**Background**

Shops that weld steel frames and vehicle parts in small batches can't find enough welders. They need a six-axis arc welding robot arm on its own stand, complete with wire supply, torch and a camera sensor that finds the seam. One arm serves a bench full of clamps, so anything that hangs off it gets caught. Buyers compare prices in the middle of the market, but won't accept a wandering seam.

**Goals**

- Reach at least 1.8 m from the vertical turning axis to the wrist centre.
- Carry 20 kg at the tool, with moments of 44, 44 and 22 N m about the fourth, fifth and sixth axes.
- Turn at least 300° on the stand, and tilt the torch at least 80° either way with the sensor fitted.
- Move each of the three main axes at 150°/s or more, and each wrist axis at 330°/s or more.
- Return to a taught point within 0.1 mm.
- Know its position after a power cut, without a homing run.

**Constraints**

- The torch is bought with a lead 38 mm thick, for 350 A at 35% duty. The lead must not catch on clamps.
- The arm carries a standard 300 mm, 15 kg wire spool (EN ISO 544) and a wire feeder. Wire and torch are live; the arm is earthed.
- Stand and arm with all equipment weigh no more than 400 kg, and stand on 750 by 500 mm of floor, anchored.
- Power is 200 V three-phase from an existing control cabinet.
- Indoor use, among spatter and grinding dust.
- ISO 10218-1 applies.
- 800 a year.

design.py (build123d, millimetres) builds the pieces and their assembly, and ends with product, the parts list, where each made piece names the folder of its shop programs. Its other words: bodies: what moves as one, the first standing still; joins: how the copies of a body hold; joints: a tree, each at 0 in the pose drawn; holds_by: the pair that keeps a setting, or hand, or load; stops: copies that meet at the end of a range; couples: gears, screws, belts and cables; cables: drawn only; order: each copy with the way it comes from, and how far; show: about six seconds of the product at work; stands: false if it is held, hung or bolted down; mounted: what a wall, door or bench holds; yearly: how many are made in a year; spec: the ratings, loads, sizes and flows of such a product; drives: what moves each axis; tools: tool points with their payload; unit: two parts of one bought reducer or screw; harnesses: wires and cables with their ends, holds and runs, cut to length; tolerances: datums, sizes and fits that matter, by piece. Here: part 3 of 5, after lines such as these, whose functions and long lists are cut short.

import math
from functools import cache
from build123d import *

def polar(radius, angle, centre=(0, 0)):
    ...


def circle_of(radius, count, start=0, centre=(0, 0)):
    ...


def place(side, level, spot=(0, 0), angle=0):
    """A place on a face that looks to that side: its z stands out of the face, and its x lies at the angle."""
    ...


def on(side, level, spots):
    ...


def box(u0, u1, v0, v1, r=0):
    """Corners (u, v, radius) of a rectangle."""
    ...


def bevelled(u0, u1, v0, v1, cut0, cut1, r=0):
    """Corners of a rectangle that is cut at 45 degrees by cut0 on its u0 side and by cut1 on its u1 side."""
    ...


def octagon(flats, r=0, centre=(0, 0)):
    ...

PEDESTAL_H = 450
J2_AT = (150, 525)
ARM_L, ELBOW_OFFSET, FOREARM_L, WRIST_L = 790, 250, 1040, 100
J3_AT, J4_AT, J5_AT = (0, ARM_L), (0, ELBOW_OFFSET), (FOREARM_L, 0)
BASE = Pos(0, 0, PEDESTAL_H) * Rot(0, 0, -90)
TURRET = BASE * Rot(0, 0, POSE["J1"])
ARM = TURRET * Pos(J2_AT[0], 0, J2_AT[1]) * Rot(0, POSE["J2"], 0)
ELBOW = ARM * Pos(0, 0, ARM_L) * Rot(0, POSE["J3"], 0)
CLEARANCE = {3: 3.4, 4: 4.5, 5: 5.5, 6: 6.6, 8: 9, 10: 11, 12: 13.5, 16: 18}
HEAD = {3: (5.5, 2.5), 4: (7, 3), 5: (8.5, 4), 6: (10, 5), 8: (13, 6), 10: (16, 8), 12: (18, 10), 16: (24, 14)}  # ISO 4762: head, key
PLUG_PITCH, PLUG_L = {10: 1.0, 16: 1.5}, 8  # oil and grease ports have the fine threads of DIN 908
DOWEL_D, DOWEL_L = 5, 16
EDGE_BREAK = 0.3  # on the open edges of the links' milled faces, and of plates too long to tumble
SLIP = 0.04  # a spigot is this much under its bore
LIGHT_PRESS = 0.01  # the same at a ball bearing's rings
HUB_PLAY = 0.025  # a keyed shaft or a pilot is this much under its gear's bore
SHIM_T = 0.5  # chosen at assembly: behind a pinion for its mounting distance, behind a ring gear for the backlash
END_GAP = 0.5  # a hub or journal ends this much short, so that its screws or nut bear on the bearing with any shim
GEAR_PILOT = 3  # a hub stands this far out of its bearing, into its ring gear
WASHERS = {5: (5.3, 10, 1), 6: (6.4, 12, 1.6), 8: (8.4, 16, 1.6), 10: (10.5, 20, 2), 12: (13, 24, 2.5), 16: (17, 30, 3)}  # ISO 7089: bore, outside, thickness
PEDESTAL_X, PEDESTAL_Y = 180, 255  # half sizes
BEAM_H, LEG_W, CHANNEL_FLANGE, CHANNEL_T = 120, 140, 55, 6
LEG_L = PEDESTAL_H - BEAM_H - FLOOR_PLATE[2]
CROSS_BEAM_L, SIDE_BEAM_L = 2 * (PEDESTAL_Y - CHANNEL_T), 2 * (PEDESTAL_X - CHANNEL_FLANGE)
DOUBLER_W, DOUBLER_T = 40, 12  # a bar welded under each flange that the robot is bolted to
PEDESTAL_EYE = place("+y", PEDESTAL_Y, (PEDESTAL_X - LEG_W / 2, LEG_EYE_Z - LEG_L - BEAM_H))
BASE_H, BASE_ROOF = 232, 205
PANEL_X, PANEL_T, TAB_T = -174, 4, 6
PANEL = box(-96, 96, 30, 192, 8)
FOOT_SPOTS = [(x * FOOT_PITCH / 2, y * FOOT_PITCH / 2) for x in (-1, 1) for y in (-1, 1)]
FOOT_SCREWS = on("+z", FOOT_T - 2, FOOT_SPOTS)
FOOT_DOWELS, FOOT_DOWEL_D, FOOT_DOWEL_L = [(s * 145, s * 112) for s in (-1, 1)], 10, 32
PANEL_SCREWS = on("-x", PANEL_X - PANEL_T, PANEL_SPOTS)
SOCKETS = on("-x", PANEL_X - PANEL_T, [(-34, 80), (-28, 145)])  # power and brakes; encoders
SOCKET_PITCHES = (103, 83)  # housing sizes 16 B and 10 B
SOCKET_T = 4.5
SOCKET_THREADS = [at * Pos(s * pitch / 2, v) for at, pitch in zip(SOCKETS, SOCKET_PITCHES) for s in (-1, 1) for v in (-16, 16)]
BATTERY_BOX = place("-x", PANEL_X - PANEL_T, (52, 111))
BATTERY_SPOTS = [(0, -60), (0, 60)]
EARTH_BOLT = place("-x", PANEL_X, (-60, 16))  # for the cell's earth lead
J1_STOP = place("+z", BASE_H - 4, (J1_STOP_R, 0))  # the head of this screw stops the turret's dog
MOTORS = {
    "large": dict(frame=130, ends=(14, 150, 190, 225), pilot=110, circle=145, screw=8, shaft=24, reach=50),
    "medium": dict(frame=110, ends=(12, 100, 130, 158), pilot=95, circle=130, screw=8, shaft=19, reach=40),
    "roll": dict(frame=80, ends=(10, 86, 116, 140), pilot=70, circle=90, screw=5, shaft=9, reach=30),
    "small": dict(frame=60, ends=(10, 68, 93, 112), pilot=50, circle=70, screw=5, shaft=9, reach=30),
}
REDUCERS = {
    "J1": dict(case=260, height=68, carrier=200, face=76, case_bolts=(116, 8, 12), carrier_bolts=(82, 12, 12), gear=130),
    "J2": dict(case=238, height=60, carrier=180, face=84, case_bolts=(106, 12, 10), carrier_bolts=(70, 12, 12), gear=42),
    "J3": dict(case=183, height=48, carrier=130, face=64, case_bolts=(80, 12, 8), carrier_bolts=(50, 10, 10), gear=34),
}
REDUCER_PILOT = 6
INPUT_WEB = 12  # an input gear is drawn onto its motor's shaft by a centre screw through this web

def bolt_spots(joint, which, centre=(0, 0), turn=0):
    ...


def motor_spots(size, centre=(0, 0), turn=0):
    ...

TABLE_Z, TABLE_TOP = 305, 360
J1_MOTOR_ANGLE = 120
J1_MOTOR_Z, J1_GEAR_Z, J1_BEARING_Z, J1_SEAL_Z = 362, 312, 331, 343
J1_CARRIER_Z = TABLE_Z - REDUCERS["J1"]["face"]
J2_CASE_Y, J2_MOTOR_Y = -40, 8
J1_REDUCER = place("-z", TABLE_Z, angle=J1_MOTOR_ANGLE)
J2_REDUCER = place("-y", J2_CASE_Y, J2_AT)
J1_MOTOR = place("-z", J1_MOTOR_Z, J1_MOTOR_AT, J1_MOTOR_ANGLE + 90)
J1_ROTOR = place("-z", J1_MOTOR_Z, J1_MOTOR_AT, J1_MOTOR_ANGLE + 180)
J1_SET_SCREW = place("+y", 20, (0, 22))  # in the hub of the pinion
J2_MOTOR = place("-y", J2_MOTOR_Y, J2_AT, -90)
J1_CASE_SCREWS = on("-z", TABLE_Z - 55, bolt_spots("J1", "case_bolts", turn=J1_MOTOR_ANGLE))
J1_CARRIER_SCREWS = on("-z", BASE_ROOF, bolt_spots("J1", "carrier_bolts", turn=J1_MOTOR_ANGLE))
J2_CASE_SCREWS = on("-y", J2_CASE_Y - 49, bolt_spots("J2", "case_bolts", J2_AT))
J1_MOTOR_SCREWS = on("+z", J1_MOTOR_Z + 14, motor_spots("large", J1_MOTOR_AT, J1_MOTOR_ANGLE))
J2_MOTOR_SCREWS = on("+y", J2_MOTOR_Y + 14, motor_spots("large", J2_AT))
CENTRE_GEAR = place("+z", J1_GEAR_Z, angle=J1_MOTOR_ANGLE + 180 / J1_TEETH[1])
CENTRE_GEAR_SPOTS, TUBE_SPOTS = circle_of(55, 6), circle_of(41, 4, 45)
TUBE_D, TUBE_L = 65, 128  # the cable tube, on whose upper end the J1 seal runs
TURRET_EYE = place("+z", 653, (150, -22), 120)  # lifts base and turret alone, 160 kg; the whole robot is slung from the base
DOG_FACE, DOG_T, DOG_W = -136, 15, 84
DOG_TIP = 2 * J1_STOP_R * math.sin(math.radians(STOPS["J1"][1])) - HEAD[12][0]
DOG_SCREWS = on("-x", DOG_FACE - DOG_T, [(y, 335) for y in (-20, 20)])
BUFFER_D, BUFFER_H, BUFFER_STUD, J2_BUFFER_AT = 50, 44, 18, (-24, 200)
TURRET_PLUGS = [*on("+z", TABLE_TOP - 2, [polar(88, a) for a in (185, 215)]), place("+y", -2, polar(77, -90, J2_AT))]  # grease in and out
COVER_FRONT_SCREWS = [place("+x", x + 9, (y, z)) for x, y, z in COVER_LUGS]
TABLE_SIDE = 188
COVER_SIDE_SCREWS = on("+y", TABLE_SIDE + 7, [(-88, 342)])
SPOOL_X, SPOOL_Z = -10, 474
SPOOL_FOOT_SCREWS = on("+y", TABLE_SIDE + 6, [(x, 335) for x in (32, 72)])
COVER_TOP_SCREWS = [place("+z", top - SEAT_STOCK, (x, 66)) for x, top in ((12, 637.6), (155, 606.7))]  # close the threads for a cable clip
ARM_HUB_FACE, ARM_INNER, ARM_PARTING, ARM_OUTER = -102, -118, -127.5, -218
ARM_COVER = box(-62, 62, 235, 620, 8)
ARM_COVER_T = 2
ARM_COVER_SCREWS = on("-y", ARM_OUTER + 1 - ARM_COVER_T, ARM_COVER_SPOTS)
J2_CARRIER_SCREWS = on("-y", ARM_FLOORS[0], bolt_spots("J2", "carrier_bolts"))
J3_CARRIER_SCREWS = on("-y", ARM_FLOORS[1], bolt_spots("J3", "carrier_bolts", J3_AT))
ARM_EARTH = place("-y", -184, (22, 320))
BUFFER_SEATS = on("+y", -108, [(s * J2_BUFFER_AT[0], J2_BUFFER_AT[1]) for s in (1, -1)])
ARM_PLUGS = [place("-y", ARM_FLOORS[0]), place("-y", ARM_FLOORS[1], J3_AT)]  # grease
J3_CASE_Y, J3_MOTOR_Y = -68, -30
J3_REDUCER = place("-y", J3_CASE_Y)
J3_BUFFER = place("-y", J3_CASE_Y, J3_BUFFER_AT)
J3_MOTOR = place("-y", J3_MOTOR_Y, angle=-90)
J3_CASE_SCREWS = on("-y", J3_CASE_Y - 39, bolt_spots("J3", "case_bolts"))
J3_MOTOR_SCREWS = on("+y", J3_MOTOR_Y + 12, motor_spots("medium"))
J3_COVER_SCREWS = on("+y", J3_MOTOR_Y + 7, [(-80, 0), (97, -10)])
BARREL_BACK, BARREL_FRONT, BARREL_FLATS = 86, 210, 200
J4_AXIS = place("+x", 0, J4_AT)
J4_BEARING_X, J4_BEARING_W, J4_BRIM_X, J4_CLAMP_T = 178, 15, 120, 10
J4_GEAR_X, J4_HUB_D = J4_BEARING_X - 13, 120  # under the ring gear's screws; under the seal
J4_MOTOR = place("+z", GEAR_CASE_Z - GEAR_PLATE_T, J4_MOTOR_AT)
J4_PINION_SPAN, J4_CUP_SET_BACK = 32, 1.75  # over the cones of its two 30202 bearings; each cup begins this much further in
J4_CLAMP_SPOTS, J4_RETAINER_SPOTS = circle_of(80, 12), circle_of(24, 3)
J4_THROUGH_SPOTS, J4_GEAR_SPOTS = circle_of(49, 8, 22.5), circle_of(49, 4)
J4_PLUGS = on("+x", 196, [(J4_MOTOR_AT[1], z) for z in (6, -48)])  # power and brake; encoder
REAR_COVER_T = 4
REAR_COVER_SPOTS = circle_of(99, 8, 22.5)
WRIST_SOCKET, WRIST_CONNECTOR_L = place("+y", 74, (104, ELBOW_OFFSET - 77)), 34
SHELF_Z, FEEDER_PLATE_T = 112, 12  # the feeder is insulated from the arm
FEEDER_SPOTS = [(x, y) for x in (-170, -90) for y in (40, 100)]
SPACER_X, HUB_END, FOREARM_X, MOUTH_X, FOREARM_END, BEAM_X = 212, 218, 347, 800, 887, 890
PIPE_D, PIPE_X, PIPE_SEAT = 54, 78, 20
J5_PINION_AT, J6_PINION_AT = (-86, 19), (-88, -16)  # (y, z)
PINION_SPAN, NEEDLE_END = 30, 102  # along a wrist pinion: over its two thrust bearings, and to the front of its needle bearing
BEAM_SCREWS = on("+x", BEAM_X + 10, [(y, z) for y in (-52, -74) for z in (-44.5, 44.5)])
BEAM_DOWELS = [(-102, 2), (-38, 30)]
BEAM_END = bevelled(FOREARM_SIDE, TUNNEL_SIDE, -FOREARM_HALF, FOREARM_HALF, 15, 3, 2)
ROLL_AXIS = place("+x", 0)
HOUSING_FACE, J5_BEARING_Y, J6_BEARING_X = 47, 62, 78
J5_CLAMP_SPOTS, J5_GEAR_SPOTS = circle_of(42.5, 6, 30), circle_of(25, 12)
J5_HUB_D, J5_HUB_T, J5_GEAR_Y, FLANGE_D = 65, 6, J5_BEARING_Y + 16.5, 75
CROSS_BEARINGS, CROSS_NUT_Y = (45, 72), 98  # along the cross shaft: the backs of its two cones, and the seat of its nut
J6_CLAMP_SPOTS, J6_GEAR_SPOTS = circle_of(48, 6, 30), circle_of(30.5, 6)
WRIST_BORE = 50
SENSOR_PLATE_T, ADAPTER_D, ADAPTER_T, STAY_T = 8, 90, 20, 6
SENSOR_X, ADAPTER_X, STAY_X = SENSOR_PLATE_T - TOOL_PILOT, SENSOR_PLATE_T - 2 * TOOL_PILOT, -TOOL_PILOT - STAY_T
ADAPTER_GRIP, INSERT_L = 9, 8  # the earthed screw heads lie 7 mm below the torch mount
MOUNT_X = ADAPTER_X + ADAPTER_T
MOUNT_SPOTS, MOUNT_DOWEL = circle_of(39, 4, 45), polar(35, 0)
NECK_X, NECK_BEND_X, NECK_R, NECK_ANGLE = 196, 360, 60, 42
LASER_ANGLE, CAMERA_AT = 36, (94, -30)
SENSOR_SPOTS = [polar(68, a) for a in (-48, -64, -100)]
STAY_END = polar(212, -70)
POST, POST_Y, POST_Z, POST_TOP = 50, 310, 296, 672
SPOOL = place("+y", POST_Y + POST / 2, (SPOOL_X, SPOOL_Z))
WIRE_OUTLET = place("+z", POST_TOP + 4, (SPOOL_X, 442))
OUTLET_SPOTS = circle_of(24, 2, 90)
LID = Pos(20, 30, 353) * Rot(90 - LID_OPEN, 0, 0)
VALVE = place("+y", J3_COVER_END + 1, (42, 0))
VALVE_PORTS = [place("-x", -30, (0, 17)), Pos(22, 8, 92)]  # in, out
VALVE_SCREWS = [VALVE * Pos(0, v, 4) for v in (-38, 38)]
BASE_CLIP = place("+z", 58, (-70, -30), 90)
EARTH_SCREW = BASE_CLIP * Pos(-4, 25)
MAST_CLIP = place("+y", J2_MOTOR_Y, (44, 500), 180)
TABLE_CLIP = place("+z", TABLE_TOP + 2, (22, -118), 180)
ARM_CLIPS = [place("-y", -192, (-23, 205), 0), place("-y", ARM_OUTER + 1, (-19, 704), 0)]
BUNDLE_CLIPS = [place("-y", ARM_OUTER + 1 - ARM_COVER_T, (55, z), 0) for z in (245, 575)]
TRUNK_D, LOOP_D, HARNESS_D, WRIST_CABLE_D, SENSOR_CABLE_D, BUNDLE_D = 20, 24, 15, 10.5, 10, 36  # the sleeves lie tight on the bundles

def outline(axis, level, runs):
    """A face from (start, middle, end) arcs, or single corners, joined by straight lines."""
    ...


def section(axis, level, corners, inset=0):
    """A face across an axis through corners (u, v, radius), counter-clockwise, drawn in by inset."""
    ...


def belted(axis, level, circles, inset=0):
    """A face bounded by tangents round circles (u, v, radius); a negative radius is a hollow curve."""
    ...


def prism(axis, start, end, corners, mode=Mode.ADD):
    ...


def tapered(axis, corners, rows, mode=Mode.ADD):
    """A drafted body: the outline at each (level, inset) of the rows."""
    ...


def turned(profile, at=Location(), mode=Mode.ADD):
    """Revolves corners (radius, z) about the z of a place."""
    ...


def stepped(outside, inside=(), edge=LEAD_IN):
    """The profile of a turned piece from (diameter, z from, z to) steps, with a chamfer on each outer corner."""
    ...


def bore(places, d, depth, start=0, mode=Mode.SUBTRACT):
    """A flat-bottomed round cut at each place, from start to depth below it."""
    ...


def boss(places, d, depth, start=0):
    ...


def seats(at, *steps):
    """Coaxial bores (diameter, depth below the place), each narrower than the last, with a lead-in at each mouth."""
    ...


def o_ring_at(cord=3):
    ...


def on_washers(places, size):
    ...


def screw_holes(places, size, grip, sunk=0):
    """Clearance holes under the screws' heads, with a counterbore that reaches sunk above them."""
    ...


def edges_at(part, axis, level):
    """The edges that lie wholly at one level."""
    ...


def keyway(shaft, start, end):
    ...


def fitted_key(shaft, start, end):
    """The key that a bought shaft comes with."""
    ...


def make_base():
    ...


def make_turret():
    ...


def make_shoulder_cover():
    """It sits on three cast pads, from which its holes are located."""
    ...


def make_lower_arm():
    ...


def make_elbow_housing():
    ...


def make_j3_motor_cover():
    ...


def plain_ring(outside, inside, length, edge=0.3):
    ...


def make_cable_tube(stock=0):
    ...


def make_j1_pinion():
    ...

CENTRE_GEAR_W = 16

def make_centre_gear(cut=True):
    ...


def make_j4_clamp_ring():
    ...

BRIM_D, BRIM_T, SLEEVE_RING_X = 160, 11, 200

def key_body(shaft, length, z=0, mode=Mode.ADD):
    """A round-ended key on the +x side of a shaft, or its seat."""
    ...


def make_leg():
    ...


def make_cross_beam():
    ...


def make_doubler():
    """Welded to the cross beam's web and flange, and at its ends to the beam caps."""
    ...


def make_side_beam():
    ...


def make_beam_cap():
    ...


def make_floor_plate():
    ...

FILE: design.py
BOARD = place("+x", PANEL_X + 8, (48, 120), 90)
BOARD_SIZE, BOARD_T = (70, 48), 1.6
BOARD_SPOTS = [(u, v) for u in (-31, 31) for v in (-20, 20)]
BATTERY_LEAD = (50, 70)
PANEL_THREADS = {
    4: SOCKET_THREADS + [BATTERY_BOX * Pos(*spot) for spot in BATTERY_SPOTS],
    3: [BOARD * Pos(*spot, -8) for spot in BOARD_SPOTS],
}


@cache
def make_connector_panel():
    with BuildPart() as part:
        prism("x", PANEL_X - PANEL_T, PANEL_X, PANEL)
        screw_holes(PANEL_SCREWS, 5, PANEL_T)
        for at, pitch in zip(SOCKETS, SOCKET_PITCHES):
            extrude(at * section("z", 0, box(10 - pitch / 2, pitch / 2 - 10, -18, 18, 3)), PANEL_T, dir=(1, 0, 0), mode=Mode.SUBTRACT)
        for size, places in PANEL_THREADS.items():
            bore(places, size, PANEL_T)
        bore([place("+x", PANEL_X, BATTERY_LEAD)], 11, PANEL_T)
    return part.part


@cache
def make_clip_tab():
    x, y, z = BASE_CLIP.position
    with BuildPart() as part:
        prism("z", z - TAB_T, z, [(PANEL_X, y - 14), (x + 12, y - 14, 5), (x + 12, y + 38, 5), (PANEL_X, y + 38)])
        bore([BASE_CLIP, EARTH_SCREW], 6, TAB_T)
    return part.part


@cache
def make_j1_stop_dog():
    """Hangs behind the turret and meets the stop screw either way round; the notch in its tip is the J1 zero mark"""
    tip = BASE_H + 1
    side = [(2, tip), (DOG_TIP / 2, tip), (DOG_TIP / 2, tip + 12, 10), (DOG_W / 2, 316, 10), (DOG_W / 2, TABLE_TOP - 3, 6)]
    with BuildPart() as part:
        prism("x", DOG_FACE - DOG_T, DOG_FACE, [(0, tip + 2), *side, *[(-y, *rest) for y, *rest in side[::-1]]])
        screw_holes(DOG_SCREWS, 12, DOG_T)
    return part.part

@cache
def make_arm_cover():
    face = ARM_OUTER + 1
    with BuildPart() as part:
        prism("y", face - ARM_COVER_T, face, ARM_COVER)
        chamfer(edges_at(part, "y", face - ARM_COVER_T), EDGE_BREAK)
        screw_holes(ARM_COVER_SCREWS, 5, ARM_COVER_T)
        screw_holes(BUNDLE_CLIPS, 6, ARM_COVER_T)
    return part.part


@cache
def make_rear_cover():
    with BuildPart() as part:
        prism("z", 0, REAR_COVER_T, octagon(BARREL_FLATS, 10))
        bore([place("+z", REAR_COVER_T)], PIPE_D + 3, REAR_COVER_T)
        screw_holes(on("+z", REAR_COVER_T, REAR_COVER_SPOTS), 5, REAR_COVER_T)
    return part.part


@cache
def make_bearing_plate():
    """Lies between forearm and wrist beam, and keeps the pinions' bearings in their bores."""
    with BuildPart() as part:
        prism("x", FOREARM_END, BEAM_X, BEAM_END)
        bore(on("+x", BEAM_X, [J5_PINION_AT, J6_PINION_AT]), 21, 3)
        bore(on("+x", BEAM_X, BEAM_DOWELS), 5.3, 3)
        screw_holes(BEAM_SCREWS, 5, 14)
    return part.part


SPOOL_FOOT_X, SPOOL_FOOT_T, SPOOL_FOOT_R, SPOOL_FOOT_TOP, SPOOL_FOOT_END = (-47, 102), 6, 8, 356, 344


@cache
def make_spool_foot():
    t, r, y, z = SPOOL_FOOT_T, SPOOL_FOOT_R, TABLE_SIDE, POST_Z
    with BuildPart() as part:
        prism("x", *SPOOL_FOOT_X, [(y, z - t, r + t), (SPOOL_FOOT_END, z - t), (SPOOL_FOOT_END, z), (y + t, z, r), (y + t, SPOOL_FOOT_TOP), (y, SPOOL_FOOT_TOP)])
        screw_holes(SPOOL_FOOT_SCREWS, 12, t)
    return part.part


@cache
def make_gusset():
    y, z = TABLE_SIDE + SPOOL_FOOT_T, POST_Z
    with BuildPart() as part:
        prism("x", 0, 6, [(y, z + 10), (y + 10, z), (y + 140, z), (y + 140, z + 50, 3), (y + 125, z + 50, 3), (y + 85, z + 12, 40), (y + 45, z + 12, 40), (y + 10, z + 44, 3), (y, z + 44)])
    return part.part


POST_ACCESS = 20  # lets the head of the spool's screw through the near wall


@cache
def make_spool_post():
    with BuildPart() as part:
        prism("z", POST_Z, POST_TOP, box(-POST / 2, POST / 2, -POST / 2, POST / 2, 6))
        prism("z", POST_Z, POST_TOP, box(3 - POST / 2, POST / 2 - 3, 3 - POST / 2, POST / 2 - 3, 3), Mode.SUBTRACT)
        bore([place("+y", POST / 2, (0, SPOOL_Z))], CLEARANCE[12], POST)
        bore([place("-y", -POST / 2, (0, SPOOL_Z))], POST_ACCESS, POST / 2)
    return part.part


ROOF_X, ROOF_Y, ROOF_T, ROOF_R = (-76, 22), (274, 522), 4, 4
APRON_X, APRON_Y, APRON_Z = -92, (372, 512), 622


@cache
def make_spool_roof():
    t, top = ROOF_T, POST_TOP + ROOF_T
    with BuildPart() as part:
        prism("z", POST_TOP, top, box(*ROOF_X, *ROOF_Y, 4))
        prism("y", *APRON_Y, [(APRON_X, APRON_Z), (APRON_X + t, APRON_Z), (APRON_X + t, POST_TOP, ROOF_R), (ROOF_X[0], POST_TOP), (ROOF_X[0], top), (APRON_X, top, ROOF_R + t)])
        bore([WIRE_OUTLET], CLEARANCE[10], t)
        bore([WIRE_OUTLET * Pos(*spot) for spot in OUTLET_SPOTS], 5, t)
    return part.part


@cache
def make_cable_stay():
    with BuildPart() as part:
        extrude(belted("z", STAY_X, [(*SENSOR_SPOTS[0], 8), (*SENSOR_SPOTS[1], 8), (*STAY_END, 7)]), STAY_T, dir=(0, 0, 1))
        screw_holes(on("-z", STAY_X, SENSOR_SPOTS[:2]), 5, STAY_T)
    return part.part


# ================================================================ bought drives
def motor_section(frame, cut):
    return bevelled(-frame / 2, frame / 2, -frame / 2, frame / 2, frame * cut, frame * cut, 3)


def motor_sockets(size):
    """The mouths of a motor's power and encoder sockets: z points the way the plug comes out."""
    half, (_, stator, brake, end) = MOTORS[size]["frame"] / 2, MOTORS[size]["ends"]
    return {
        "large": on("-y", -15, [(half + 16, -42), (half - 8, -(brake + end) / 2)]),
        "medium": on("+y", -12, [(half + 14, -36), (half - 6, -(brake + end) / 2)]),
        "roll": [J4_MOTOR.inverse() * at * Pos(0, 0, -10) for at in J4_PLUGS],
        "small": on("-z", -end, [(-9, -21), (9, -21)]),
    }[size]


@cache
def make_motor_frame(size):
    m = MOTORS[size]
    half, (flange, stator, _, _) = m["frame"] / 2, m["ends"]
    with BuildPart() as part:
        prism("z", -flange, 0, motor_section(m["frame"], 0.08 if m["screw"] == 8 else 0.05))
        prism("z", -stator, -flange, motor_section(m["frame"], 0.3 if m["screw"] == 8 else 0.16))
        turned(stepped([(m["pilot"] - SLIP, -2, 6 if m["screw"] == 8 else 4)]))
        bore([Pos(0, 0, 6)], m["shaft"] + 0.1, stator + 6)
        bore([Pos(0, 0, -flange)], half + 1, stator - flange - 8)
        bore(on("+z", 0, motor_spots(size)), CLEARANCE[8] if m["screw"] == 8 else m["screw"], flange)
        if m["screw"] == 8:
            extrude(motor_sockets(size)[0] * section("z", 0, box(-18, 14, -14, 14, 6)), 28, dir=-Axis(motor_sockets(size)[0]).direction)
        elif size == "roll":
            bore(motor_sockets(size)[:1], 18, 8)
    return part.part


@cache
def make_motor_rotor(size):
    m = MOTORS[size]
    flange, stator, brake, _ = m["ends"]
    with BuildPart() as part:
        turned(stepped([(m["shaft"], -brake - 6, 9 - stator), (m["frame"] / 2, 9 - stator, -flange - 1), (m["shaft"] - HUB_PLAY, -flange - 1, m["reach"])], edge=0.3))
        fitted_key(m["shaft"], 17, m["reach"] - 2)
        if m["screw"] == 8:
            bore([Pos(0, 0, m["reach"])], 8, 19)  # DIN 332 D
    return part.part


@cache
def make_motor_brake(size):
    m = MOTORS[size]
    _, stator, brake, _ = m["ends"]
    with BuildPart() as part:
        prism("z", -brake, -stator, motor_section(m["frame"] - 2, 0.3 if m["screw"] == 8 else 0.16))
        bore([Pos(0, 0, -stator)], m["shaft"] + 0.1, brake - stator)
    return part.part


@cache
def make_motor_encoder(size):
    m = MOTORS[size]
    _, _, brake, end = m["ends"]
    with BuildPart() as part:
        tapered("z", octagon(m["frame"] * 0.72, 6) if m["screw"] == 8 else motor_section(m["frame"] - 4 * (size == "roll"), 0.16), [(-brake, 0), (3 - end, 0), (-end, 2)])
        bore([Pos(0, 0, -brake)], m["shaft"] + 0.1, 7)
        if m["screw"] == 8:
            extrude(motor_sockets(size)[1] * section("z", 0, box(-22, 9, -9, 9, 4)), 20, dir=-Axis(motor_sockets(size)[1]).direction)
        elif size == "roll":
            bore(motor_sockets(size)[1:], 18, 8)
    return part.part


@cache
def make_reducer_case(joint):
    """The pin ring, with the outer races of the two main bearings."""
    r = REDUCERS[joint]
    screw, height = r["case_bolts"][2], r["height"]
    with BuildPart() as part:
        inside = [(r["carrier"] - 12, -REDUCER_PILOT, 8), (r["carrier"] + 6, 8, height - 14), (r["carrier"] + 0.1, height - 14, height)]
        turned(stepped([(r["carrier"] - SLIP, -REDUCER_PILOT, 0), (r["case"], 0, height)], inside))
        screw_holes(on("+z", height - screw - 1, bolt_spots(joint, "case_bolts")), screw, height, screw + 1)
    return part.part


@cache
def make_reducer_carrier(joint):
    r = REDUCERS[joint]
    height, face, hollow = r["height"], r["face"], 65.1 if joint == "J1" else 20
    with BuildPart() as part:
        turned(stepped([(r["carrier"] + 5.9, 8.05, height - 14.05), (r["carrier"] - SLIP, height - 14.05, face)], [(r["gear"] + 0.1, 8.05, 52), (hollow, 52, face)]))
        bore(on("+z", face, bolt_spots(joint, "carrier_bolts")), r["carrier_bolts"][2], 25)
        if joint == "J1":
            bore(on("+z", face, TUBE_SPOTS), 5, 10)
    return part.part


@cache
def make_j1_input_sleeve():
    with BuildPart() as part:
        turned(stepped([(REDUCERS["J1"]["gear"] - SLIP, TABLE_Z - J1_GEAR_Z - 51.9, 2)], [(68, TABLE_Z - J1_GEAR_Z - 51.9, 2)]))
        bore(on("+z", 2, CENTRE_GEAR_SPOTS), 6, 14)
    return part.part


@cache
def make_input_gear(joint, size, length):
    with BuildPart() as part:
        turned(stepped([(REDUCERS[joint]["gear"], 10, length)]))
        seats(place("-z", 10), (MOTORS[size]["shaft"], MOTORS[size]["reach"] - 10))
        keyway(MOTORS[size]["shaft"], 0, MOTORS[size]["reach"])
        screw_holes([Pos(0, 0, MOTORS[size]["reach"] + INPUT_WEB)], 8, INPUT_WEB, length)
    return part.part


def gear_pilot(at, d):
    """The recess that centres a ring gear on its hub, on the same diameter as the bearing."""
    seats(at, (d + HUB_PLAY, GEAR_PILOT + END_GAP - SHIM_T))


@cache
def make_j4_ring_gear():
    seat = J4_BEARING_X - SHIM_T
    with BuildPart() as part:
        turned([(56, 153.6), (71, 155.3), (71, 164), (60, 166), (60, seat), (43.3, seat), (43.3, J4_GEAR_X), (56, J4_GEAR_X)])
        gear_pilot(place("+z", seat), 110)
        screw_holes(on("-z", J4_GEAR_X, J4_THROUGH_SPOTS), 6, 10)
        screw_holes(on("-z", J4_GEAR_X, J4_GEAR_SPOTS), 5, 10)
    return part.part


J4_KEY_Z = -8.5


@cache
def make_j4_hypoid_pinion():
    with BuildPart() as part:
        shoulder = J4_PINION_SPAN + SHIM_T
        turned(stepped([(10, -25, -17), (12, -17, 2 * END_GAP), (15, 2 * END_GAP, 20), (15 + LIGHT_PRESS, 20, shoulder), (20, shoulder, 38), (14, 38, 69)], edge=0.3))
        turned([(0, 67), (8.7, 67), (6.8, 83), (0, 83)])
        key_body(12, 14, J4_KEY_Z, Mode.SUBTRACT)
    return part.part


@cache
def make_wrist_hypoid_pinion(tip, head=11.8):
    with BuildPart() as part:
        shoulder, journal = PINION_SPAN + SHIM_T, NEEDLE_END - 18
        turned(stepped([(8, -20, -13), (9, -13, 2 * END_GAP), (10, 2 * END_GAP, shoulder), (15, shoulder, journal), (12, journal, 109), (10, 109, tip - 10)], edge=0.3))
        turned([(0, tip - 13), (head / 2, tip - 13), (head / 2 - 1, tip), (0, tip)])
        key_body(9, 10, -7, Mode.SUBTRACT)
    return part.part


@cache
def make_j5_ring_gear():
    seat = J5_BEARING_Y + 8 + SHIM_T
    with BuildPart() as part:
        turned([(17, seat), (33.5, seat), (33.5, seat + 4.3), (44, seat + 4.3), (44, 79.7), (33, 80.5), (31, J5_GEAR_Y), (17, J5_GEAR_Y)])
        gear_pilot(place("-z", seat), 60)
        screw_holes(on("+z", J5_GEAR_Y, J5_GEAR_SPOTS), 4, 6)
    return part.part


def spline(start, end, play=0, mode=Mode.ADD):
    """ISO 14, 6 x 16 x 20."""
    half = 2 - play / 2
    runs = []
    for k in range(6):
        for r, middle in ((10 - play / 2, 60 * k), (8 - play / 2, 60 * k + 30)):
            flank = math.degrees(math.asin(half / r))
            span = 30 - flank if middle % 60 else flank
            runs.append([polar(r, middle + side * span) for side in (-1, 0, 1)])
    extrude(outline("z", start, runs), end - start, dir=(0, 0, 1), mode=mode)


@cache
def make_j6_ring_gear():
    seat = CROSS_BEARINGS[1] + SHIM_T
    with BuildPart() as part:
        turned([(7, seat + 3.5), (10.5, seat), (14, seat), (14, 94, 2), (29, 94), (31, 93.5), (42, 94.3), (42, 101), (15, 101), (15, CROSS_NUT_Y), (7, CROSS_NUT_Y)])
        spline(seat, CROSS_NUT_Y, mode=Mode.SUBTRACT)
    return part.part


@cache
def make_mitre_shaft():
    shoulder, end = CROSS_BEARINGS[0] - SHIM_T, CROSS_BEARINGS[1] + SHIM_T
    with BuildPart() as part:
        turned([(0, 37), (30, 37), (33.7, 34), (40.7, 41), (38, 44), (0, 44)])
        turned(stepped([(26, 43, shoulder), (20, shoulder, end), (15, end, CROSS_NUT_Y + 5.5), (12, CROSS_NUT_Y + 5.5, 113.5)], edge=0.3))
        spline(end - 1, CROSS_NUT_Y - END_GAP, HUB_PLAY)
    return part.part


MITRE_THREADS = on("+z", J6_BEARING_X - GEAR_PILOT - END_GAP, J6_GEAR_SPOTS)


@cache
def make_mitre_ring():
    seat = J6_BEARING_X - SHIM_T
    with BuildPart() as part:
        turned([(25, 24), (27.5, 24), (27.5, 37), (31, 37), (33.7, 34), (40.7, 41), (38.5, 43.5), (38.5, seat), (25, seat)])
        gear_pilot(place("+z", seat), 70)
        bore(MITRE_THREADS, 4, 12)
    return part.part


# ================================================================ standard parts
BEARINGS = {  # bore, inner ring, outside, width
    "6800": (10, 12.9, 19, 5), "7000": (10, 16.5, 26, 8), "6816": (80, 88, 100, 10), "30202": (15, 23, 35, 11.75), "32904": (20, 29, 37, 12),
    "RB11015": (110, 126.5, 145, J4_BEARING_W), "RA6008": (60, 68, 76, 8), "RA7008": (70, 78, 86, 8),
}
TAPERED = {"30202": (11, 10), "32904": (12, 9)}  # ISO 355: widths of cone and cup; the cone's back is at z = 0
FLOATING = ("6816", "6800")


@cache
def make_inner_ring(number):
    inside, middle, _, width = BEARINGS[number]
    with BuildPart() as part:
        add(plain_ring(middle, inside, TAPERED.get(number, [width])[0], 0))
        if number in FLOATING:
            turned(box(inside / 2, middle / 2 + 1, width / 3, 2 * width / 3))
    return part.part


@cache
def make_outer_ring(number):
    _, middle, outside, width = BEARINGS[number]
    with BuildPart() as part:
        cup = TAPERED.get(number, [width])[-1]
        add(Pos(0, 0, width - cup) * plain_ring(outside, middle + 0.1, cup))
        if number in FLOATING:
            turned(box(0, middle / 2 + 1.05, width / 3 - SLIP, 2 * width / 3 + SLIP), mode=Mode.SUBTRACT)
    return part.part


@cache
def make_lip_seal(shaft, outside, width):
    with BuildPart() as part:
        r, rim = shaft / 2, outside / 2
        turned([(r + 1, 0), (rim, 0), (rim, width), (rim - 1.2, width), (rim - 1.2, 2), (r + 2, 2), (r + 1.5, width - 1), (r, width - 1), (r, width - 2.5)])
    return part.part


def hex_socket(key, top, depth):
    prism("z", top - depth, top + 1, circle_of(key / math.sqrt(3), 6), Mode.SUBTRACT)


@cache
def make_cap_screw(size, length):
    head, key = HEAD[size]
    with BuildPart() as part:
        turned([(0, -length), (size * 0.4, -length), (size / 2, size * 0.1 - length), (size / 2, 0), (head / 2, 0), (head / 2, size * 0.9), (head / 2 - size * 0.1, size), (0, size)])
        hex_socket(key, size, size * 0.55)
    return part.part


@cache
def make_countersunk_screw(size, length):
    with BuildPart() as part:
        turned([(0, -length), (size / 2, -length), (size / 2, -0.62 * size), (1.12 * size, 0), (0, 0)])
        hex_socket(size * 0.625, 0, size * 0.44)
    return part.part


@cache
def make_nut(size, flats, height):
    with BuildPart() as part:
        prism("z", 0, height, circle_of(flats / math.sqrt(3), 6))
        bore([Pos(0, 0, height)], size, height)
    return part.part


@cache
def make_set_screw(size, length):
    with BuildPart() as part:
        turned(stepped([(size, -length, 0)], edge=0.6))
        hex_socket(size / 2, 0, 3)
    return part.part


@cache
def make_washer(inside, outside, thickness):
    return plain_ring(outside, inside, thickness, 0)


@cache
def make_needle_bearing(shaft, outside, width):
    return plain_ring(outside, shaft + SLIP, width)


@cache
def make_bearing_nut(size, outside, height):
    """A slotted nut with a spring ring that locks on the thread."""
    with BuildPart() as part:
        add(plain_ring(outside, size, height, 0))
        with PolarLocations(outside / 2, 4):
            Box(3, 3, 2 * height, mode=Mode.SUBTRACT)
    return part.part


@cache
def make_o_ring(inside, cord=3):
    with BuildPart() as part:
        Torus((inside + cord) / 2, cord / 2)
    return part.part


@cache
def make_dowel(d=DOWEL_D, length=DOWEL_L, puller=0):
    with BuildPart() as part:
        turned(stepped([(d, 0, length)]))
        if puller:
            bore([Pos(0, 0, length)], puller, 2 * puller)
    return part.part


@cache
def make_insert():
    with BuildPart() as part:
        turned(stepped([(6, -INSERT_L, 0)], [(4, -INSERT_L, 0)], 0.3))
    return part.part


@cache
def make_key(shaft, length):
    with BuildPart() as part:
        key_body(shaft, length)
    return part.part


@cache
def make_plug(size, head):
    with BuildPart() as part:
        turned(stepped([(size, -PLUG_L, 0), (head - 0.5, 0, 1), (head, 1, 4)], edge=0.3))  # thread, sealing ring, collar
        hex_socket(5, 4, 5)
    return part.part


@cache
def make_eye_bolt(size, length):
    """DIN 580."""
    with BuildPart() as part:
        turned([(0, -length), (size / 2, -length), (size / 2, 0), (1.25 * size, 0), (1.25 * size, 0.3 * size), (0.7 * size, 0.8 * size), (0, 0.8 * size)])
        with Locations(place("+y", 0, (0, 2.4 * size), 90)):
            Torus(1.75 * size, 0.45 * size)
    return part.part


@cache
def make_buffer():
    with BuildPart() as part:
        turned([(0, -BUFFER_STUD), (6, -BUFFER_STUD), (6, 0), (BUFFER_D / 2, 0, 2), (BUFFER_D / 2, BUFFER_H, 7), (0, BUFFER_H)])
        hex_socket(8, BUFFER_H, 6)
    return part.part


def clip_centre(bundle):
    """Where the bundle lies in a P-clip."""
    return Pos(bundle / 2 + 11, 0, bundle / 2 + 2)


@cache
def make_clip(bundle):
    with BuildPart() as part:
        ring = clip_centre(bundle) * place("+y", 8)
        prism("z", 0, 3, box(-8, bundle / 2 + 11, -8, 8))
        boss([ring], bundle + 3.9, 16)
        bore([ring], bundle, 16)
        bore([Pos(0, 0, 3)], CLEARANCE[6], 3)
    return part.part


@cache
def make_wrist_socket():
    with BuildPart() as part:
        turned(stepped([(20, -9, 0), (25, 0, 4)]))
        bore([Pos(0, 0, 4)], 14, 10)
    return part.part


@cache
def make_wrist_connector():
    with BuildPart() as part:
        turned(stepped([(14, -6, 4), (19, 4, 24), (15, 24, WRIST_CONNECTOR_L)]))
    return part.part


@cache
def make_standoff():
    with BuildPart() as part:
        prism("z", -8, 0, circle_of(3.1, 6))
        boss([Pos(0, 0, -8)], 3, PANEL_T)
        bore([Pos()], 3, 6)
    return part.part


@cache
def make_battery_board():
    with BuildPart() as part:
        Box(*BOARD_SIZE, BOARD_T, align=(Align.CENTER, Align.CENTER, Align.MIN))
        bore(on("+z", BOARD_T, BOARD_SPOTS), 3.2, BOARD_T)
    return part.part


@cache
def make_panel_socket(pitch):
    """Bulkhead housing of a heavy-duty connector."""
    half = pitch / 2
    with BuildPart() as part:
        prism("z", 0, SOCKET_T, box(-half - 5, half + 5, -21.5, 21.5, 5))
        prism("z", SOCKET_T, 29, box(5 - half, half - 5, -21.5, 21.5, 5))
        prism("z", 17, 29, box(8.5 - half, half - 8.5, -18, 18, 3), Mode.SUBTRACT)
        screw_holes(on("+z", SOCKET_T, [(u, v) for u in (-half, half) for v in (-16, 16)]), 4, SOCKET_T)
    return part.part


@cache
def make_battery_box():
    with BuildPart() as part:
        prism("z", 0, 4, box(-12, 12, -66, 66, 5))
        tapered("z", box(-28, 28, -54, 54, 6), [(0, 0), (56, 0), (58, 2)])
        screw_holes(on("+z", 4, BATTERY_SPOTS), 4, 4)
    return part.part


@cache
def make_angled_plug():
    with BuildPart() as part:
        tapered("z", box(-38, 36, -18, 18, 4), [(0, 0), (17, 0), (20, 2.5)])
        boss([Pos()], 18, 18)
        boss([place("+x", 44, (0, 10))], 14, 9)
    return part.part


# ================================================================ bought welding equipment
@cache
def make_spool_shell():
    """The fixed half of the spool's enclosure, with the braked hub."""
    with BuildPart() as part:
        turned([(0, 0), (157, 0, 12), (160, 62), (163, 62), (163, 70), (157, 70), (154, 3, 9), (40, 3), (40, 16), (25.8, 16), (25.8, 119.4), (36, 119.4), (36, 128), (0, 128)])
        for angle in (-3, 4, 11):  # grip ribs
            extrude(Rot(0, 0, -angle) * section("z", 16, box(156.5, 162, -3, 3, 1)), 40, dir=(0, 0, 1))
        bore([place("-z", 0)], 12, 26)
    return part.part


@cache
def make_spool_lid():
    with BuildPart() as part:
        lip = [(163.1, 70), (163.1, 62), (162.4, 62), (163.4, 59), (165, 59), (165, 72), (160, 72)]  # snaps over the shell's bead
        turned([(157, 70), *lip, (157, 140, 12), (44, 143), (40, 146), (0, 146), (0, 143), (39, 143), (43, 140), (154, 137, 9)])
        for angle in (-10, -3, 4, 11):  # grip ribs
            extrude(Rot(0, 0, angle) * section("z", 72, box(157.5, 163, -3, 3, 1)), 46, dir=(0, 0, 1))
        for radius in (82, 124):  # stiffening rings
            turned([(radius - 3, 140), (radius + 3, 140), (radius + 1, 143.5), (radius - 1, 143.5)])
        bore([SPOOL.inverse() * WIRE_OUTLET], 12, 60)  # the wire's way out
    return part.part


@cache
def make_wire_spool():
    """EN ISO 544 S 300."""
    with BuildPart() as part:
        turned(stepped([(300, 0, 5), (280, 5, 98), (300, 98, 103)], [(52, 0, 103)], 0))
    return part.part


@cache
def make_wire_outlet():
    """The wire is live: this bush keeps it off the earthed roof."""
    with BuildPart() as part:
        turned(stepped([(10, -35, 0), (60, 0, 4), (15, 4, 20)], [(4, -35, 20)]))
        screw_holes(on("+z", 4, OUTLET_SPOTS), 5, 4)
    return part.part


LID_PIN = place("+x", -30, (6, -12))
SUPPLY_INLET = place("-y", -4, (0, 156))
BOX_Y, BOX_OUTLINE = 122, box(-128, 0, 124, 276, 8)
BOX_SCREWS = on("+y", BOX_Y + 3, [(-64, 150), (-64, 250)])


@cache
def make_feeder():
    foot = SHELF_Z + FEEDER_PLATE_T
    with BuildPart() as part:
        tapered("y", [(-205, foot, 8), (25, foot, 8), (52, 185, 15), (52, 338, 10), (-205, 322, 14)], [(18, 0), (BOX_Y - 6, 0), (BOX_Y, 5)])
        prism("y", -12, 18, box(-160, 12, 208, 322, 10))  # feed plate
        boss(on("-y", -24, [(x, ELBOW_OFFSET + z) for x in (-105, -45) for z in (-16, 16)]), 30, 13)  # four rolls
        boss([place("+x", 50, J4_AT)], 40, 45)  # torch connection
        boss([place("-x", -215, J4_AT)], 16, 60)  # wire inlet
        for x in (-25, -130):  # lid hinges
            prism("x", x - 16, x + 16, [(23, 320), (62, 320), (52, 362, 8), (35.2, 362), (30, 353), (23, 344)])
        boss([LID * LID_PIN], 5.04, 134)
        boss([SUPPLY_INLET], 46, 24)  # insulating boot over the current lug
        boss([place("+x", 0, (96, 340))], 18, 150)  # gas and current line
        turned(stepped([(22, -2, 22), (14, 22, 40), (18, 40, 56)], [(8, -2, 56)], 1), place("+x", 0, (96, 340)))  # its coupling
        for at in on("+x", 52, [(66, 312), (69, 297), (106, 270)]):  # housing screws
            turned([(0, -1), (4.5, -1), (4.5, 3, 2), (2, 3), (2, 1), (0, 1)], at)
        bore(on("-z", foot, FEEDER_SPOTS), 6, 14)
        bore(BOX_SCREWS, 5, 15)
    return part.part


@cache
def make_feeder_lid():
    shape = [(-150, 0), (0, 0), (0, 26, 4), (-40, 56, 4), (-115, 56, 4), (-147, 22, 4)]
    with BuildPart() as part:
        prism("x", -190, 0, shape)
        extrude(section("x", -188, [(-150.7, -5), (0, -5), *shape[2:]], 2), 186, dir=(1, 0, 0), mode=Mode.SUBTRACT)
        prism("x", -3, 1, box(-114, -60, -30, 44, 24), Mode.SUBTRACT)  # notch for the torch cable
        prism("x", -191, -187, box(-100, -72, -30, 30, 12), Mode.SUBTRACT)  # and for the wire inlet
        prism("x", -134, -61, [(-0.5, -17, 5), (11, -17, 5), (11, -4), (-0.5, 8)])  # knuckle, tight on its pin
        bore([LID_PIN], 5, 134)
    return part.part


@cache
def make_junction_box():
    with BuildPart() as part:
        prism("y", BOX_Y, BOX_Y + 58, BOX_OUTLINE)
        extrude(section("y", BOX_Y + 3, BOX_OUTLINE, 3), 60, dir=(0, 1, 0), mode=Mode.SUBTRACT)
        for at in on("+x", 0, [(BOX_Y + 26, z) for z in (160, 240)]) + on("+z", 276, [(x, BOX_Y + 26) for x in (-40, -88)]):
            turned([(0, -1), (15, -1), (14, 6), (9, 12), (0, 12)], at)  # grommets
        turned(stepped([(30, -1, 8), (24, 8, 28)], edge=2), place("+x", 0, (BOX_Y + 26, 200)))  # gland
        screw_holes(BOX_SCREWS, 5, 3)
    return part.part


@cache
def make_junction_box_lid():
    with BuildPart() as part:
        tapered("y", BOX_OUTLINE, [(BOX_Y + 58, -1), (BOX_Y + 68, -1), (BOX_Y + 71, 2)])
        extrude(section("y", BOX_Y + 58, BOX_OUTLINE, 3), 8, dir=(0, 1, 0), mode=Mode.SUBTRACT)
        bore(on("+y", BOX_Y + 71, [(x, z) for x in (-116, -12) for z in (136, 264)]), 9, 2)
    return part.part


@cache
def make_gas_valve():
    with BuildPart() as part:
        prism("z", 0, 4, box(-16, 16, -45, 45, 4))
        prism("z", 4, 30, box(-22, 44, -31, 31, 4))
        prism("z", 30, 72, box(-18, 38, -29, 29, 6))
        turned(stepped([(24, 70, 100), (30, 100, 116)], edge=2), Pos(8, -22))  # plug of the coil
        boss(VALVE_PORTS, 14, 22)  # hose fittings
        screw_holes([VALVE.inverse() * at for at in VALVE_SCREWS], 5, 4)
    return part.part


@cache
def make_torch_mount():
    back = MOUNT_X - 3
    with BuildPart() as part:
        turned(stepped([(WRIST_BORE - SLIP, back, MOUNT_X), (88, MOUNT_X, MOUNT_X + 6), (82, MOUNT_X + 6, 84)], [(44, back, 84)], 1))
        screw_holes(on("+z", MOUNT_X + 6, MOUNT_SPOTS), 4, 6, 60)
        bore([place("-z", MOUNT_X, MOUNT_DOWEL)], DOWEL_D, DOWEL_L / 2 + 1)
        for z, first in ((78, 30), (69, -15)):  # the sunk screws of its housing
            sunk = [Rot(0, 0, first + 90 * k) * place("+x", 41, (0, z)) for k in range(4)]
            bore(sunk, 7, 4, -1)
            boss(sunk, 5.5, 4, 1)
            bore(sunk, 2.5, 3)
    return part.part


@cache
def make_torch_boot():
    with BuildPart() as part:
        turned([(15, 84), (43, 84, 2), (43, 98, 3), (39, 103, 3), (39, 112, 3), (41, 117, 3), (41, 130, 6), (25, 150, 3), (25, 154), (15, 154)])
    return part.part


@cache
def make_torch_socket():
    """Its stem is the swivel that takes current, gas and wire from the torch lead."""
    with BuildPart() as part:
        turned(stepped([(30, 84, 154), (42, 154, 166), (38, 166, NECK_X)], edge=1.5))
        bore([Pos(0, 0, NECK_X)], 20, 22)
    return part.part


NOZZLE = Pos(NECK_BEND_X, 0, -NECK_R) * Rot(0, NECK_ANGLE, 0) * Pos(12, 0, NECK_R) * ROLL_AXIS


@cache
def make_torch_neck():
    with BuildPart() as part:
        turned([(0, NECK_X - 18), (10, NECK_X - 18), (10, NECK_X), (18, NECK_X), (18, NECK_X + 10), (9.5, NECK_X + 20), (9.5, 326), (10.5, 327), (10.5, 332), (9, 333), (9, NECK_BEND_X), (0, NECK_BEND_X)], ROLL_AXIS)
        with BuildSketch(Plane.YZ.offset(NECK_BEND_X)):
            Circle(9)
        revolve(axis=Axis((NECK_BEND_X, 0, -NECK_R), (0, 1, 0)), revolution_arc=NECK_ANGLE)
        turned(stepped([(18, -12, 0), (16, 0, 12), (8, 12, 46)], edge=0), NOZZLE)  # diffuser and contact tip
    return part.part


@cache
def make_gas_nozzle():
    with BuildPart() as part:
        turned([(8, 0), (12, 0), (12, 10), (11, 11), (11, 40), (9.5, 48), (8, 48)])
    return part.part


@cache
def make_sensor_head():
    """Two laser projectors and a camera on one frame."""
    with BuildPart() as part:
        frame = outline("z", SENSOR_X, [[polar(80, a) for a in (-110, -25, 60)], [polar(56, a) for a in (60, -25, -110)]])
        extrude(frame, 22 - SENSOR_X, dir=(0, 0, 1))
        face = [(-48, -26, 4), (-30, -36, 4), (22, -36, 4), (48, -8, 4), (48, 44, 4), (-48, 52, 4)]
        loft([Rot(0, 0, LASER_ANGLE) * section("x", r, face, inset) for r, inset in ((62, 0), (88, 0), (96, 7))], ruled=True)
        extrude(Rot(0, 0, -78) * section("y", -24, [(50, 22), (84, 22), (84, 136), (58, 162), (50, 162)]), 48, dir=(*polar(1, 12), 0))
        prism("z", -20, 62, box(CAMERA_AT[0] - 21, CAMERA_AT[0] + 21, CAMERA_AT[1] - 21, CAMERA_AT[1] + 21, 4))
        turned(stepped([(100, 62, 90)], edge=3), Pos(*CAMERA_AT))  # ring light
        prism("z", -36, -20, box(CAMERA_AT[0] - 6, CAMERA_AT[0] + 14, CAMERA_AT[1] - 26, CAMERA_AT[1] + 12, 3))  # camera plug
        bore(on("-z", SENSOR_X, SENSOR_SPOTS), 5, 14)
    return part.part


@cache
def make_sensor_window():
    with BuildPart() as part:
        add(plain_ring(82, 36, 2))
        boss(on("+z", 2.5, circle_of(43, 6)), 6, 2.5)
    return part.part


# ================================================================ the assembly
if __name__ == "__main__":
    assembly = Compound(children=[
        *[BASE * Rot(0, 0, a) * Pos(0, -PEDESTAL_Y, -PEDESTAL_H) * make_floor_plate() for a in (0, 180)],  # Floor plate
        *[BASE * Rot(0, 0, a) * Pos(s * (PEDESTAL_X - LEG_W / 2), -PEDESTAL_Y, -BEAM_H - LEG_L) * make_leg() for a in (0, 180) for s in (-1, 1)],  # Leg
        *[BASE * Rot(0, 0, a) * place("+y", -CROSS_BEAM_L / 2, (SIDE_BEAM_L / 2, -BEAM_H / 2), 90) * make_cross_beam() for a in (0, 180)],  # Cross beam
        *[BASE * Rot(0, 0, a) * place("+y", -CROSS_BEAM_L / 2, (SIDE_BEAM_L / 2, -BEAM_H / 2), 90) * make_doubler() for a in (0, 180)],  # Doubler
        *[BASE * Rot(0, 0, a) * place("+x", -SIDE_BEAM_L / 2, (PEDESTAL_Y, -BEAM_H / 2), 90) * make_side_beam() for a in (0, 180)],  # Side beam
        *[BASE * Rot(0, 0, a) * place("+y", CROSS_BEAM_L / 2, (s * (PEDESTAL_X - CHANNEL_FLANGE / 2), -BEAM_H / 2)) * make_beam_cap() for a in (0, 180) for s in (-1, 1)],  # Beam cap
        BASE * PEDESTAL_EYE * make_eye_bolt(12, 20),  # Pedestal eye-1
        BASE * PEDESTAL_EYE * place("-z", -CHANNEL_T) * make_nut(12, 18, 10.8),  # Eye nut-1
        BASE * make_base(),  # Base-1
        *[BASE * at * make_cap_screw(16, 60) for at in FOOT_SCREWS],  # Foot screw
        *[BASE * at * make_washer(*WASHERS[16]) for at in on("-z", -CHANNEL_T - DOUBLER_T, FOOT_SPOTS)],  # Foot washer
        *[BASE * at * make_nut(16, 24, 14.8) for at in on_washers(on("-z", -CHANNEL_T - DOUBLER_T, FOOT_SPOTS), 16)],  # Foot nut
        *[BASE * at * make_dowel(FOOT_DOWEL_D, FOOT_DOWEL_L) for at in on("+z", -CHANNEL_T - DOUBLER_T, FOOT_DOWELS)],  # Foot dowel
        BASE * J1_STOP * make_cap_screw(12, 16),  # J1 stop screw-1
        BASE * make_connector_panel(),  # Connector panel-1
        BASE * make_clip_tab(),  # Clip tab-1
        *[BASE * at * make_cap_screw(5, 12) for at in PANEL_SCREWS],  # Panel screw
        BASE * SOCKETS[0] * make_panel_socket(SOCKET_PITCHES[0]),  # Power socket-1
        BASE * SOCKETS[1] * make_panel_socket(SOCKET_PITCHES[1]),  # Panel socket-1
        *[BASE * at * Pos(0, 0, SOCKET_T) * make_cap_screw(4, 8) for at in SOCKET_THREADS],  # Socket screw

        BASE * BATTERY_BOX * make_battery_box(),  # Battery box-1
        *[BASE * BATTERY_BOX * at * make_cap_screw(4, 8) for at in on("+z", 4, BATTERY_SPOTS)],  # Battery box screw
        *[BASE * BOARD * Pos(*spot) * make_standoff() for spot in BOARD_SPOTS],  # Standoff
        BASE * BOARD * make_battery_board(),  # Battery board-1
        *[BASE * BOARD * at * make_cap_screw(3, 6) for at in on("+z", BOARD_T, BOARD_SPOTS)],  # Board screw
        *[BASE * at * make_clip(TRUNK_D) for at in [BASE_CLIP]],  # Base clip
        *[BASE * at * Pos(0, 0, 3) * make_cap_screw(6, 10) for at in [BASE_CLIP]],  # Base clip screw
        BASE * EARTH_SCREW * make_washer(6.4, 11, 0.7),  # Earth lock washer-1
        BASE * EARTH_SCREW * Pos(0, 0, 1.5) * make_cap_screw(6, 10),  # Earth screw-1
        ARM * ARM_EARTH * make_washer(6.4, 11, 0.7),  # Earth lock washer-2
        ARM * ARM_EARTH * Pos(0, 0, 1.5) * make_cap_screw(6, 10),  # Earth screw-2
        BASE * EARTH_BOLT * make_washer(8.4, 15, 0.8),  # Earth bolt lock washer-1
        BASE * EARTH_BOLT * Pos(0, 0, 0.8) * make_cap_screw(8, 16),  # Earth bolt-1
        BASE * J1_REDUCER * make_reducer_carrier("J1"),  # J1 carrier-1
        *[BASE * at * make_cap_screw(12, 45) for at in J1_CARRIER_SCREWS],  # J1 carrier screw
        BASE * Pos(0, 0, J1_CARRIER_Z) * Rot(0, 0, J1_MOTOR_ANGLE) * make_cable_tube(),  # Cable tube-1
        *[BASE * Rot(0, 0, J1_MOTOR_ANGLE) * at * make_cap_screw(5, 12) for at in on("-z", J1_CARRIER_Z - 5, TUBE_SPOTS)],  # Tube screw
        TURRET * make_turret(),  # Turret-1
        TURRET * J1_REDUCER * make_reducer_case("J1"),  # J1 case-1
        *[TURRET * at * make_cap_screw(12, 75) for at in J1_CASE_SCREWS],  # J1 case screw
        TURRET * CENTRE_GEAR * make_j1_input_sleeve(),  # J1 input sleeve-1
        TURRET * CENTRE_GEAR * make_centre_gear(),  # Centre gear-1
        *[TURRET * CENTRE_GEAR * at * make_countersunk_screw(6, 25) for at in on("+z", CENTRE_GEAR_W, CENTRE_GEAR_SPOTS)],  # Centre gear screw
        TURRET * Pos(0, 0, J1_BEARING_Z) * make_inner_ring("6816"),  # Centre bearing inner-1
        TURRET * Pos(0, 0, J1_BEARING_Z) * make_outer_ring("6816"),  # Centre bearing outer-1
        TURRET * Pos(0, 0, J1_SEAL_Z) * make_lip_seal(TUBE_D, 85, 10),  # Tube seal-1
        TURRET * J1_MOTOR * make_motor_frame("large"),  # J1 motor-1
        TURRET * J1_MOTOR * make_motor_brake("large"),  # J1 brake-1
        TURRET * J1_MOTOR * make_motor_encoder("large"),  # J1 encoder-1
        TURRET * J1_ROTOR * make_motor_rotor("large"),  # J1 rotor-1
        TURRET * J1_ROTOR * make_j1_pinion(),  # J1 pinion-1
        TURRET * J1_ROTOR * J1_SET_SCREW * make_set_screw(6, 8),  # Pinion set screw-1
        *[TURRET * at * make_cap_screw(8, 25) for at in J1_MOTOR_SCREWS],  # J1 motor screw
        TURRET * J2_REDUCER * make_reducer_case("J2"),  # J2 case-1
        *[TURRET * at * make_cap_screw(10, 65) for at in J2_CASE_SCREWS],  # J2 case screw
        TURRET * J2_MOTOR * make_motor_frame("large"),  # J2 motor-1
        TURRET * J2_MOTOR * make_motor_brake("large"),  # J2 brake-1
        TURRET * J2_MOTOR * make_motor_encoder("large"),  # J2 encoder-1
        TURRET * J2_MOTOR * make_motor_rotor("large"),  # J2 rotor-1
        TURRET * J2_MOTOR * make_input_gear("J2", "large", 99.9),  # J2 input gear-1
        TURRET * J2_MOTOR * Pos(0, 0, MOTORS["large"]["reach"] + INPUT_WEB) * make_cap_screw(8, 25),  # J2 input screw-1
        *[TURRET * at * make_cap_screw(8, 25) for at in J2_MOTOR_SCREWS],  # J2 motor screw
        TURRET * place("+z", TABLE_Z) * o_ring_at() * make_o_ring(200),  # J1 case O-ring-1
        TURRET * place("+y", J2_CASE_Y, J2_AT) * o_ring_at() * make_o_ring(180),  # J2 case O-ring-1
        TURRET * J1_MOTOR * o_ring_at() * make_o_ring(110),  # Motor O-ring-1
        TURRET * J2_MOTOR * o_ring_at() * make_o_ring(110),  # Motor O-ring-2
        *[TURRET * at * make_plug(10, 14) for at in TURRET_PLUGS],  # Turret plug
        TURRET * TURRET_EYE * make_eye_bolt(10, 17),  # Lifting eye-1
        TURRET * make_j1_stop_dog(),  # J1 stop dog-1
        *[TURRET * at * make_cap_screw(12, 35) for at in DOG_SCREWS],  # Dog screw
        TURRET * make_shoulder_cover(),  # Shoulder cover-1
        *[TURRET * at * make_cap_screw(6, 16) for at in COVER_FRONT_SCREWS],  # Cover front screw
        *[TURRET * at * make_cap_screw(6, 16) for at in COVER_SIDE_SCREWS],  # Cover side screw
        *[TURRET * at * make_cap_screw(5, 6) for at in COVER_TOP_SCREWS],  # Cover top screw
        *[TURRET * at * make_clip(TRUNK_D) for at in [MAST_CLIP]],  # Mast clip
        *[TURRET * at * Pos(0, 0, 3) * make_cap_screw(6, 12) for at in [MAST_CLIP]],  # Mast clip screw
        *[TURRET * at * make_clip(LOOP_D) for at in [TABLE_CLIP]],  # Table clip
        *[TURRET * at * Pos(0, 0, 3) * make_cap_screw(6, 12) for at in [TABLE_CLIP]],  # Table clip screw
        TURRET * make_spool_foot(),  # Spool foot-1
        *[TURRET * Pos(x, 0, 0) * make_gusset() for x in (SPOOL_FOOT_X[0] + 3, SPOOL_FOOT_X[1] - 9)],  # Gusset
        TURRET * Pos(SPOOL_X, POST_Y) * make_spool_post(),  # Spool post-1
        TURRET * make_spool_roof(),  # Spool roof-1
        *[TURRET * at * make_cap_screw(12, 25) for at in SPOOL_FOOT_SCREWS],  # Spool foot screw
        TURRET * SPOOL * make_spool_shell(),  # Spool shell-1
        TURRET * SPOOL * make_spool_lid(),  # Spool lid-1
        TURRET * SPOOL * Pos(0, 0, 16.2) * make_wire_spool(),  # Wire spool-1
        *[TURRET * SPOOL * at * make_cap_screw(12, 25) for at in [place("-z", -3)]],  # Spool screw
        TURRET * WIRE_OUTLET * make_wire_outlet(),  # Wire outlet-1
        *[TURRET * WIRE_OUTLET * at * make_cap_screw(5, 10) for at in on("+z", 4, OUTLET_SPOTS)],  # Outlet screw
        ARM * make_lower_arm(),  # Lower arm-1
        ARM * place("-y", J2_CASE_Y) * make_reducer_carrier("J2"),  # J2 carrier-1
        ARM * place("-y", J3_CASE_Y, J3_AT) * make_reducer_carrier("J3"),  # J3 carrier-1
        *[ARM * at * make_washer(*WASHERS[12]) for at in J2_CARRIER_SCREWS],  # J2 carrier washer
        *[ARM * at * make_cap_screw(12, 45) for at in on_washers(J2_CARRIER_SCREWS, 12)],  # J2 carrier screw
        *[ARM * at * make_washer(*WASHERS[10]) for at in J3_CARRIER_SCREWS],  # J3 carrier washer
        *[ARM * at * make_cap_screw(10, 40) for at in on_washers(J3_CARRIER_SCREWS, 10)],  # J3 carrier screw
        ARM * make_arm_cover(),  # Arm cover-1
        *[ARM * at * make_cap_screw(5, 12) for at in ARM_COVER_SCREWS],  # Arm cover screw
        ARM * BUFFER_SEATS[0] * make_buffer(),  # Buffer-1
        *[ARM * at * make_plug(10, 14) for at in ARM_PLUGS],  # Arm plug
        *[ARM * at * make_clip(LOOP_D) for at in ARM_CLIPS[:1]],  # Channel clip
        *[ARM * at * Pos(0, 0, 3) * make_cap_screw(6, 12) for at in ARM_CLIPS[:1]],  # Channel clip screw
        *[ARM * at * make_clip(HARNESS_D) for at in ARM_CLIPS[1:]],  # Arm clip
        *[ARM * at * Pos(0, 0, 3) * make_cap_screw(6, 12) for at in ARM_CLIPS[1:]],  # Arm clip screw
        *[ARM * at * make_clip(BUNDLE_D) for at in BUNDLE_CLIPS],  # Bundle clip
        *[ARM * at * Pos(0, 0, 3) * make_cap_screw(6, 16) for at in BUNDLE_CLIPS],  # Bundle clip screw
        ELBOW * make_elbow_housing(),  # Elbow housing-1
        ELBOW * J3_BUFFER * make_buffer(),  # Buffer-2
        ELBOW * J3_REDUCER * make_reducer_case("J3"),  # J3 case-1
        *[ELBOW * at * make_cap_screw(8, 55) for at in J3_CASE_SCREWS],  # J3 case screw
        ELBOW * J3_MOTOR * make_motor_frame("medium"),  # J3 motor-1
        ELBOW * J3_MOTOR * make_motor_brake("medium"),  # J3 brake-1
        ELBOW * J3_MOTOR * make_motor_encoder("medium"),  # J3 encoder-1
        ELBOW * J3_MOTOR * make_motor_rotor("medium"),  # J3 rotor-1
        ELBOW * J3_MOTOR * make_input_gear("J3", "medium", 89.9),  # J3 input gear-1
        ELBOW * J3_MOTOR * Pos(0, 0, MOTORS["medium"]["reach"] + INPUT_WEB) * make_cap_screw(8, 25),  # J3 input screw-1
        *[ELBOW * at * make_cap_screw(8, 25) for at in J3_MOTOR_SCREWS],  # J3 motor screw
        ELBOW * make_j3_motor_cover(),  # J3 motor cover-1
        *[ELBOW * at * make_cap_screw(5, 16) for at in J3_COVER_SCREWS],  # J3 cover screw
        ELBOW * J4_AXIS * Pos(0, 0, J4_BEARING_X) * make_inner_ring("RB11015"),  # J4 bearing inner-1
        ELBOW * J4_AXIS * Pos(0, 0, J4_BEARING_X) * make_outer_ring("RB11015"),  # J4 bearing outer-1
        ELBOW * J4_AXIS * Pos(0, 0, J4_BEARING_X - J4_CLAMP_T) * make_j4_clamp_ring(),  # J4 clamp ring-1
        *[ELBOW * J4_AXIS * at * make_cap_screw(6, 25) for at in on("-z", J4_BEARING_X - J4_CLAMP_T, J4_CLAMP_SPOTS)],  # J4 clamp screw
        ELBOW * J4_AXIS * place("-z", BARREL_FRONT) * make_lip_seal(J4_HUB_D, 140, 12),  # J4 seal-1
        ELBOW * J4_AXIS * Pos(0, 0, J4_BRIM_X) * make_lip_seal(BRIM_D, 180, 10),  # Brim seal-1
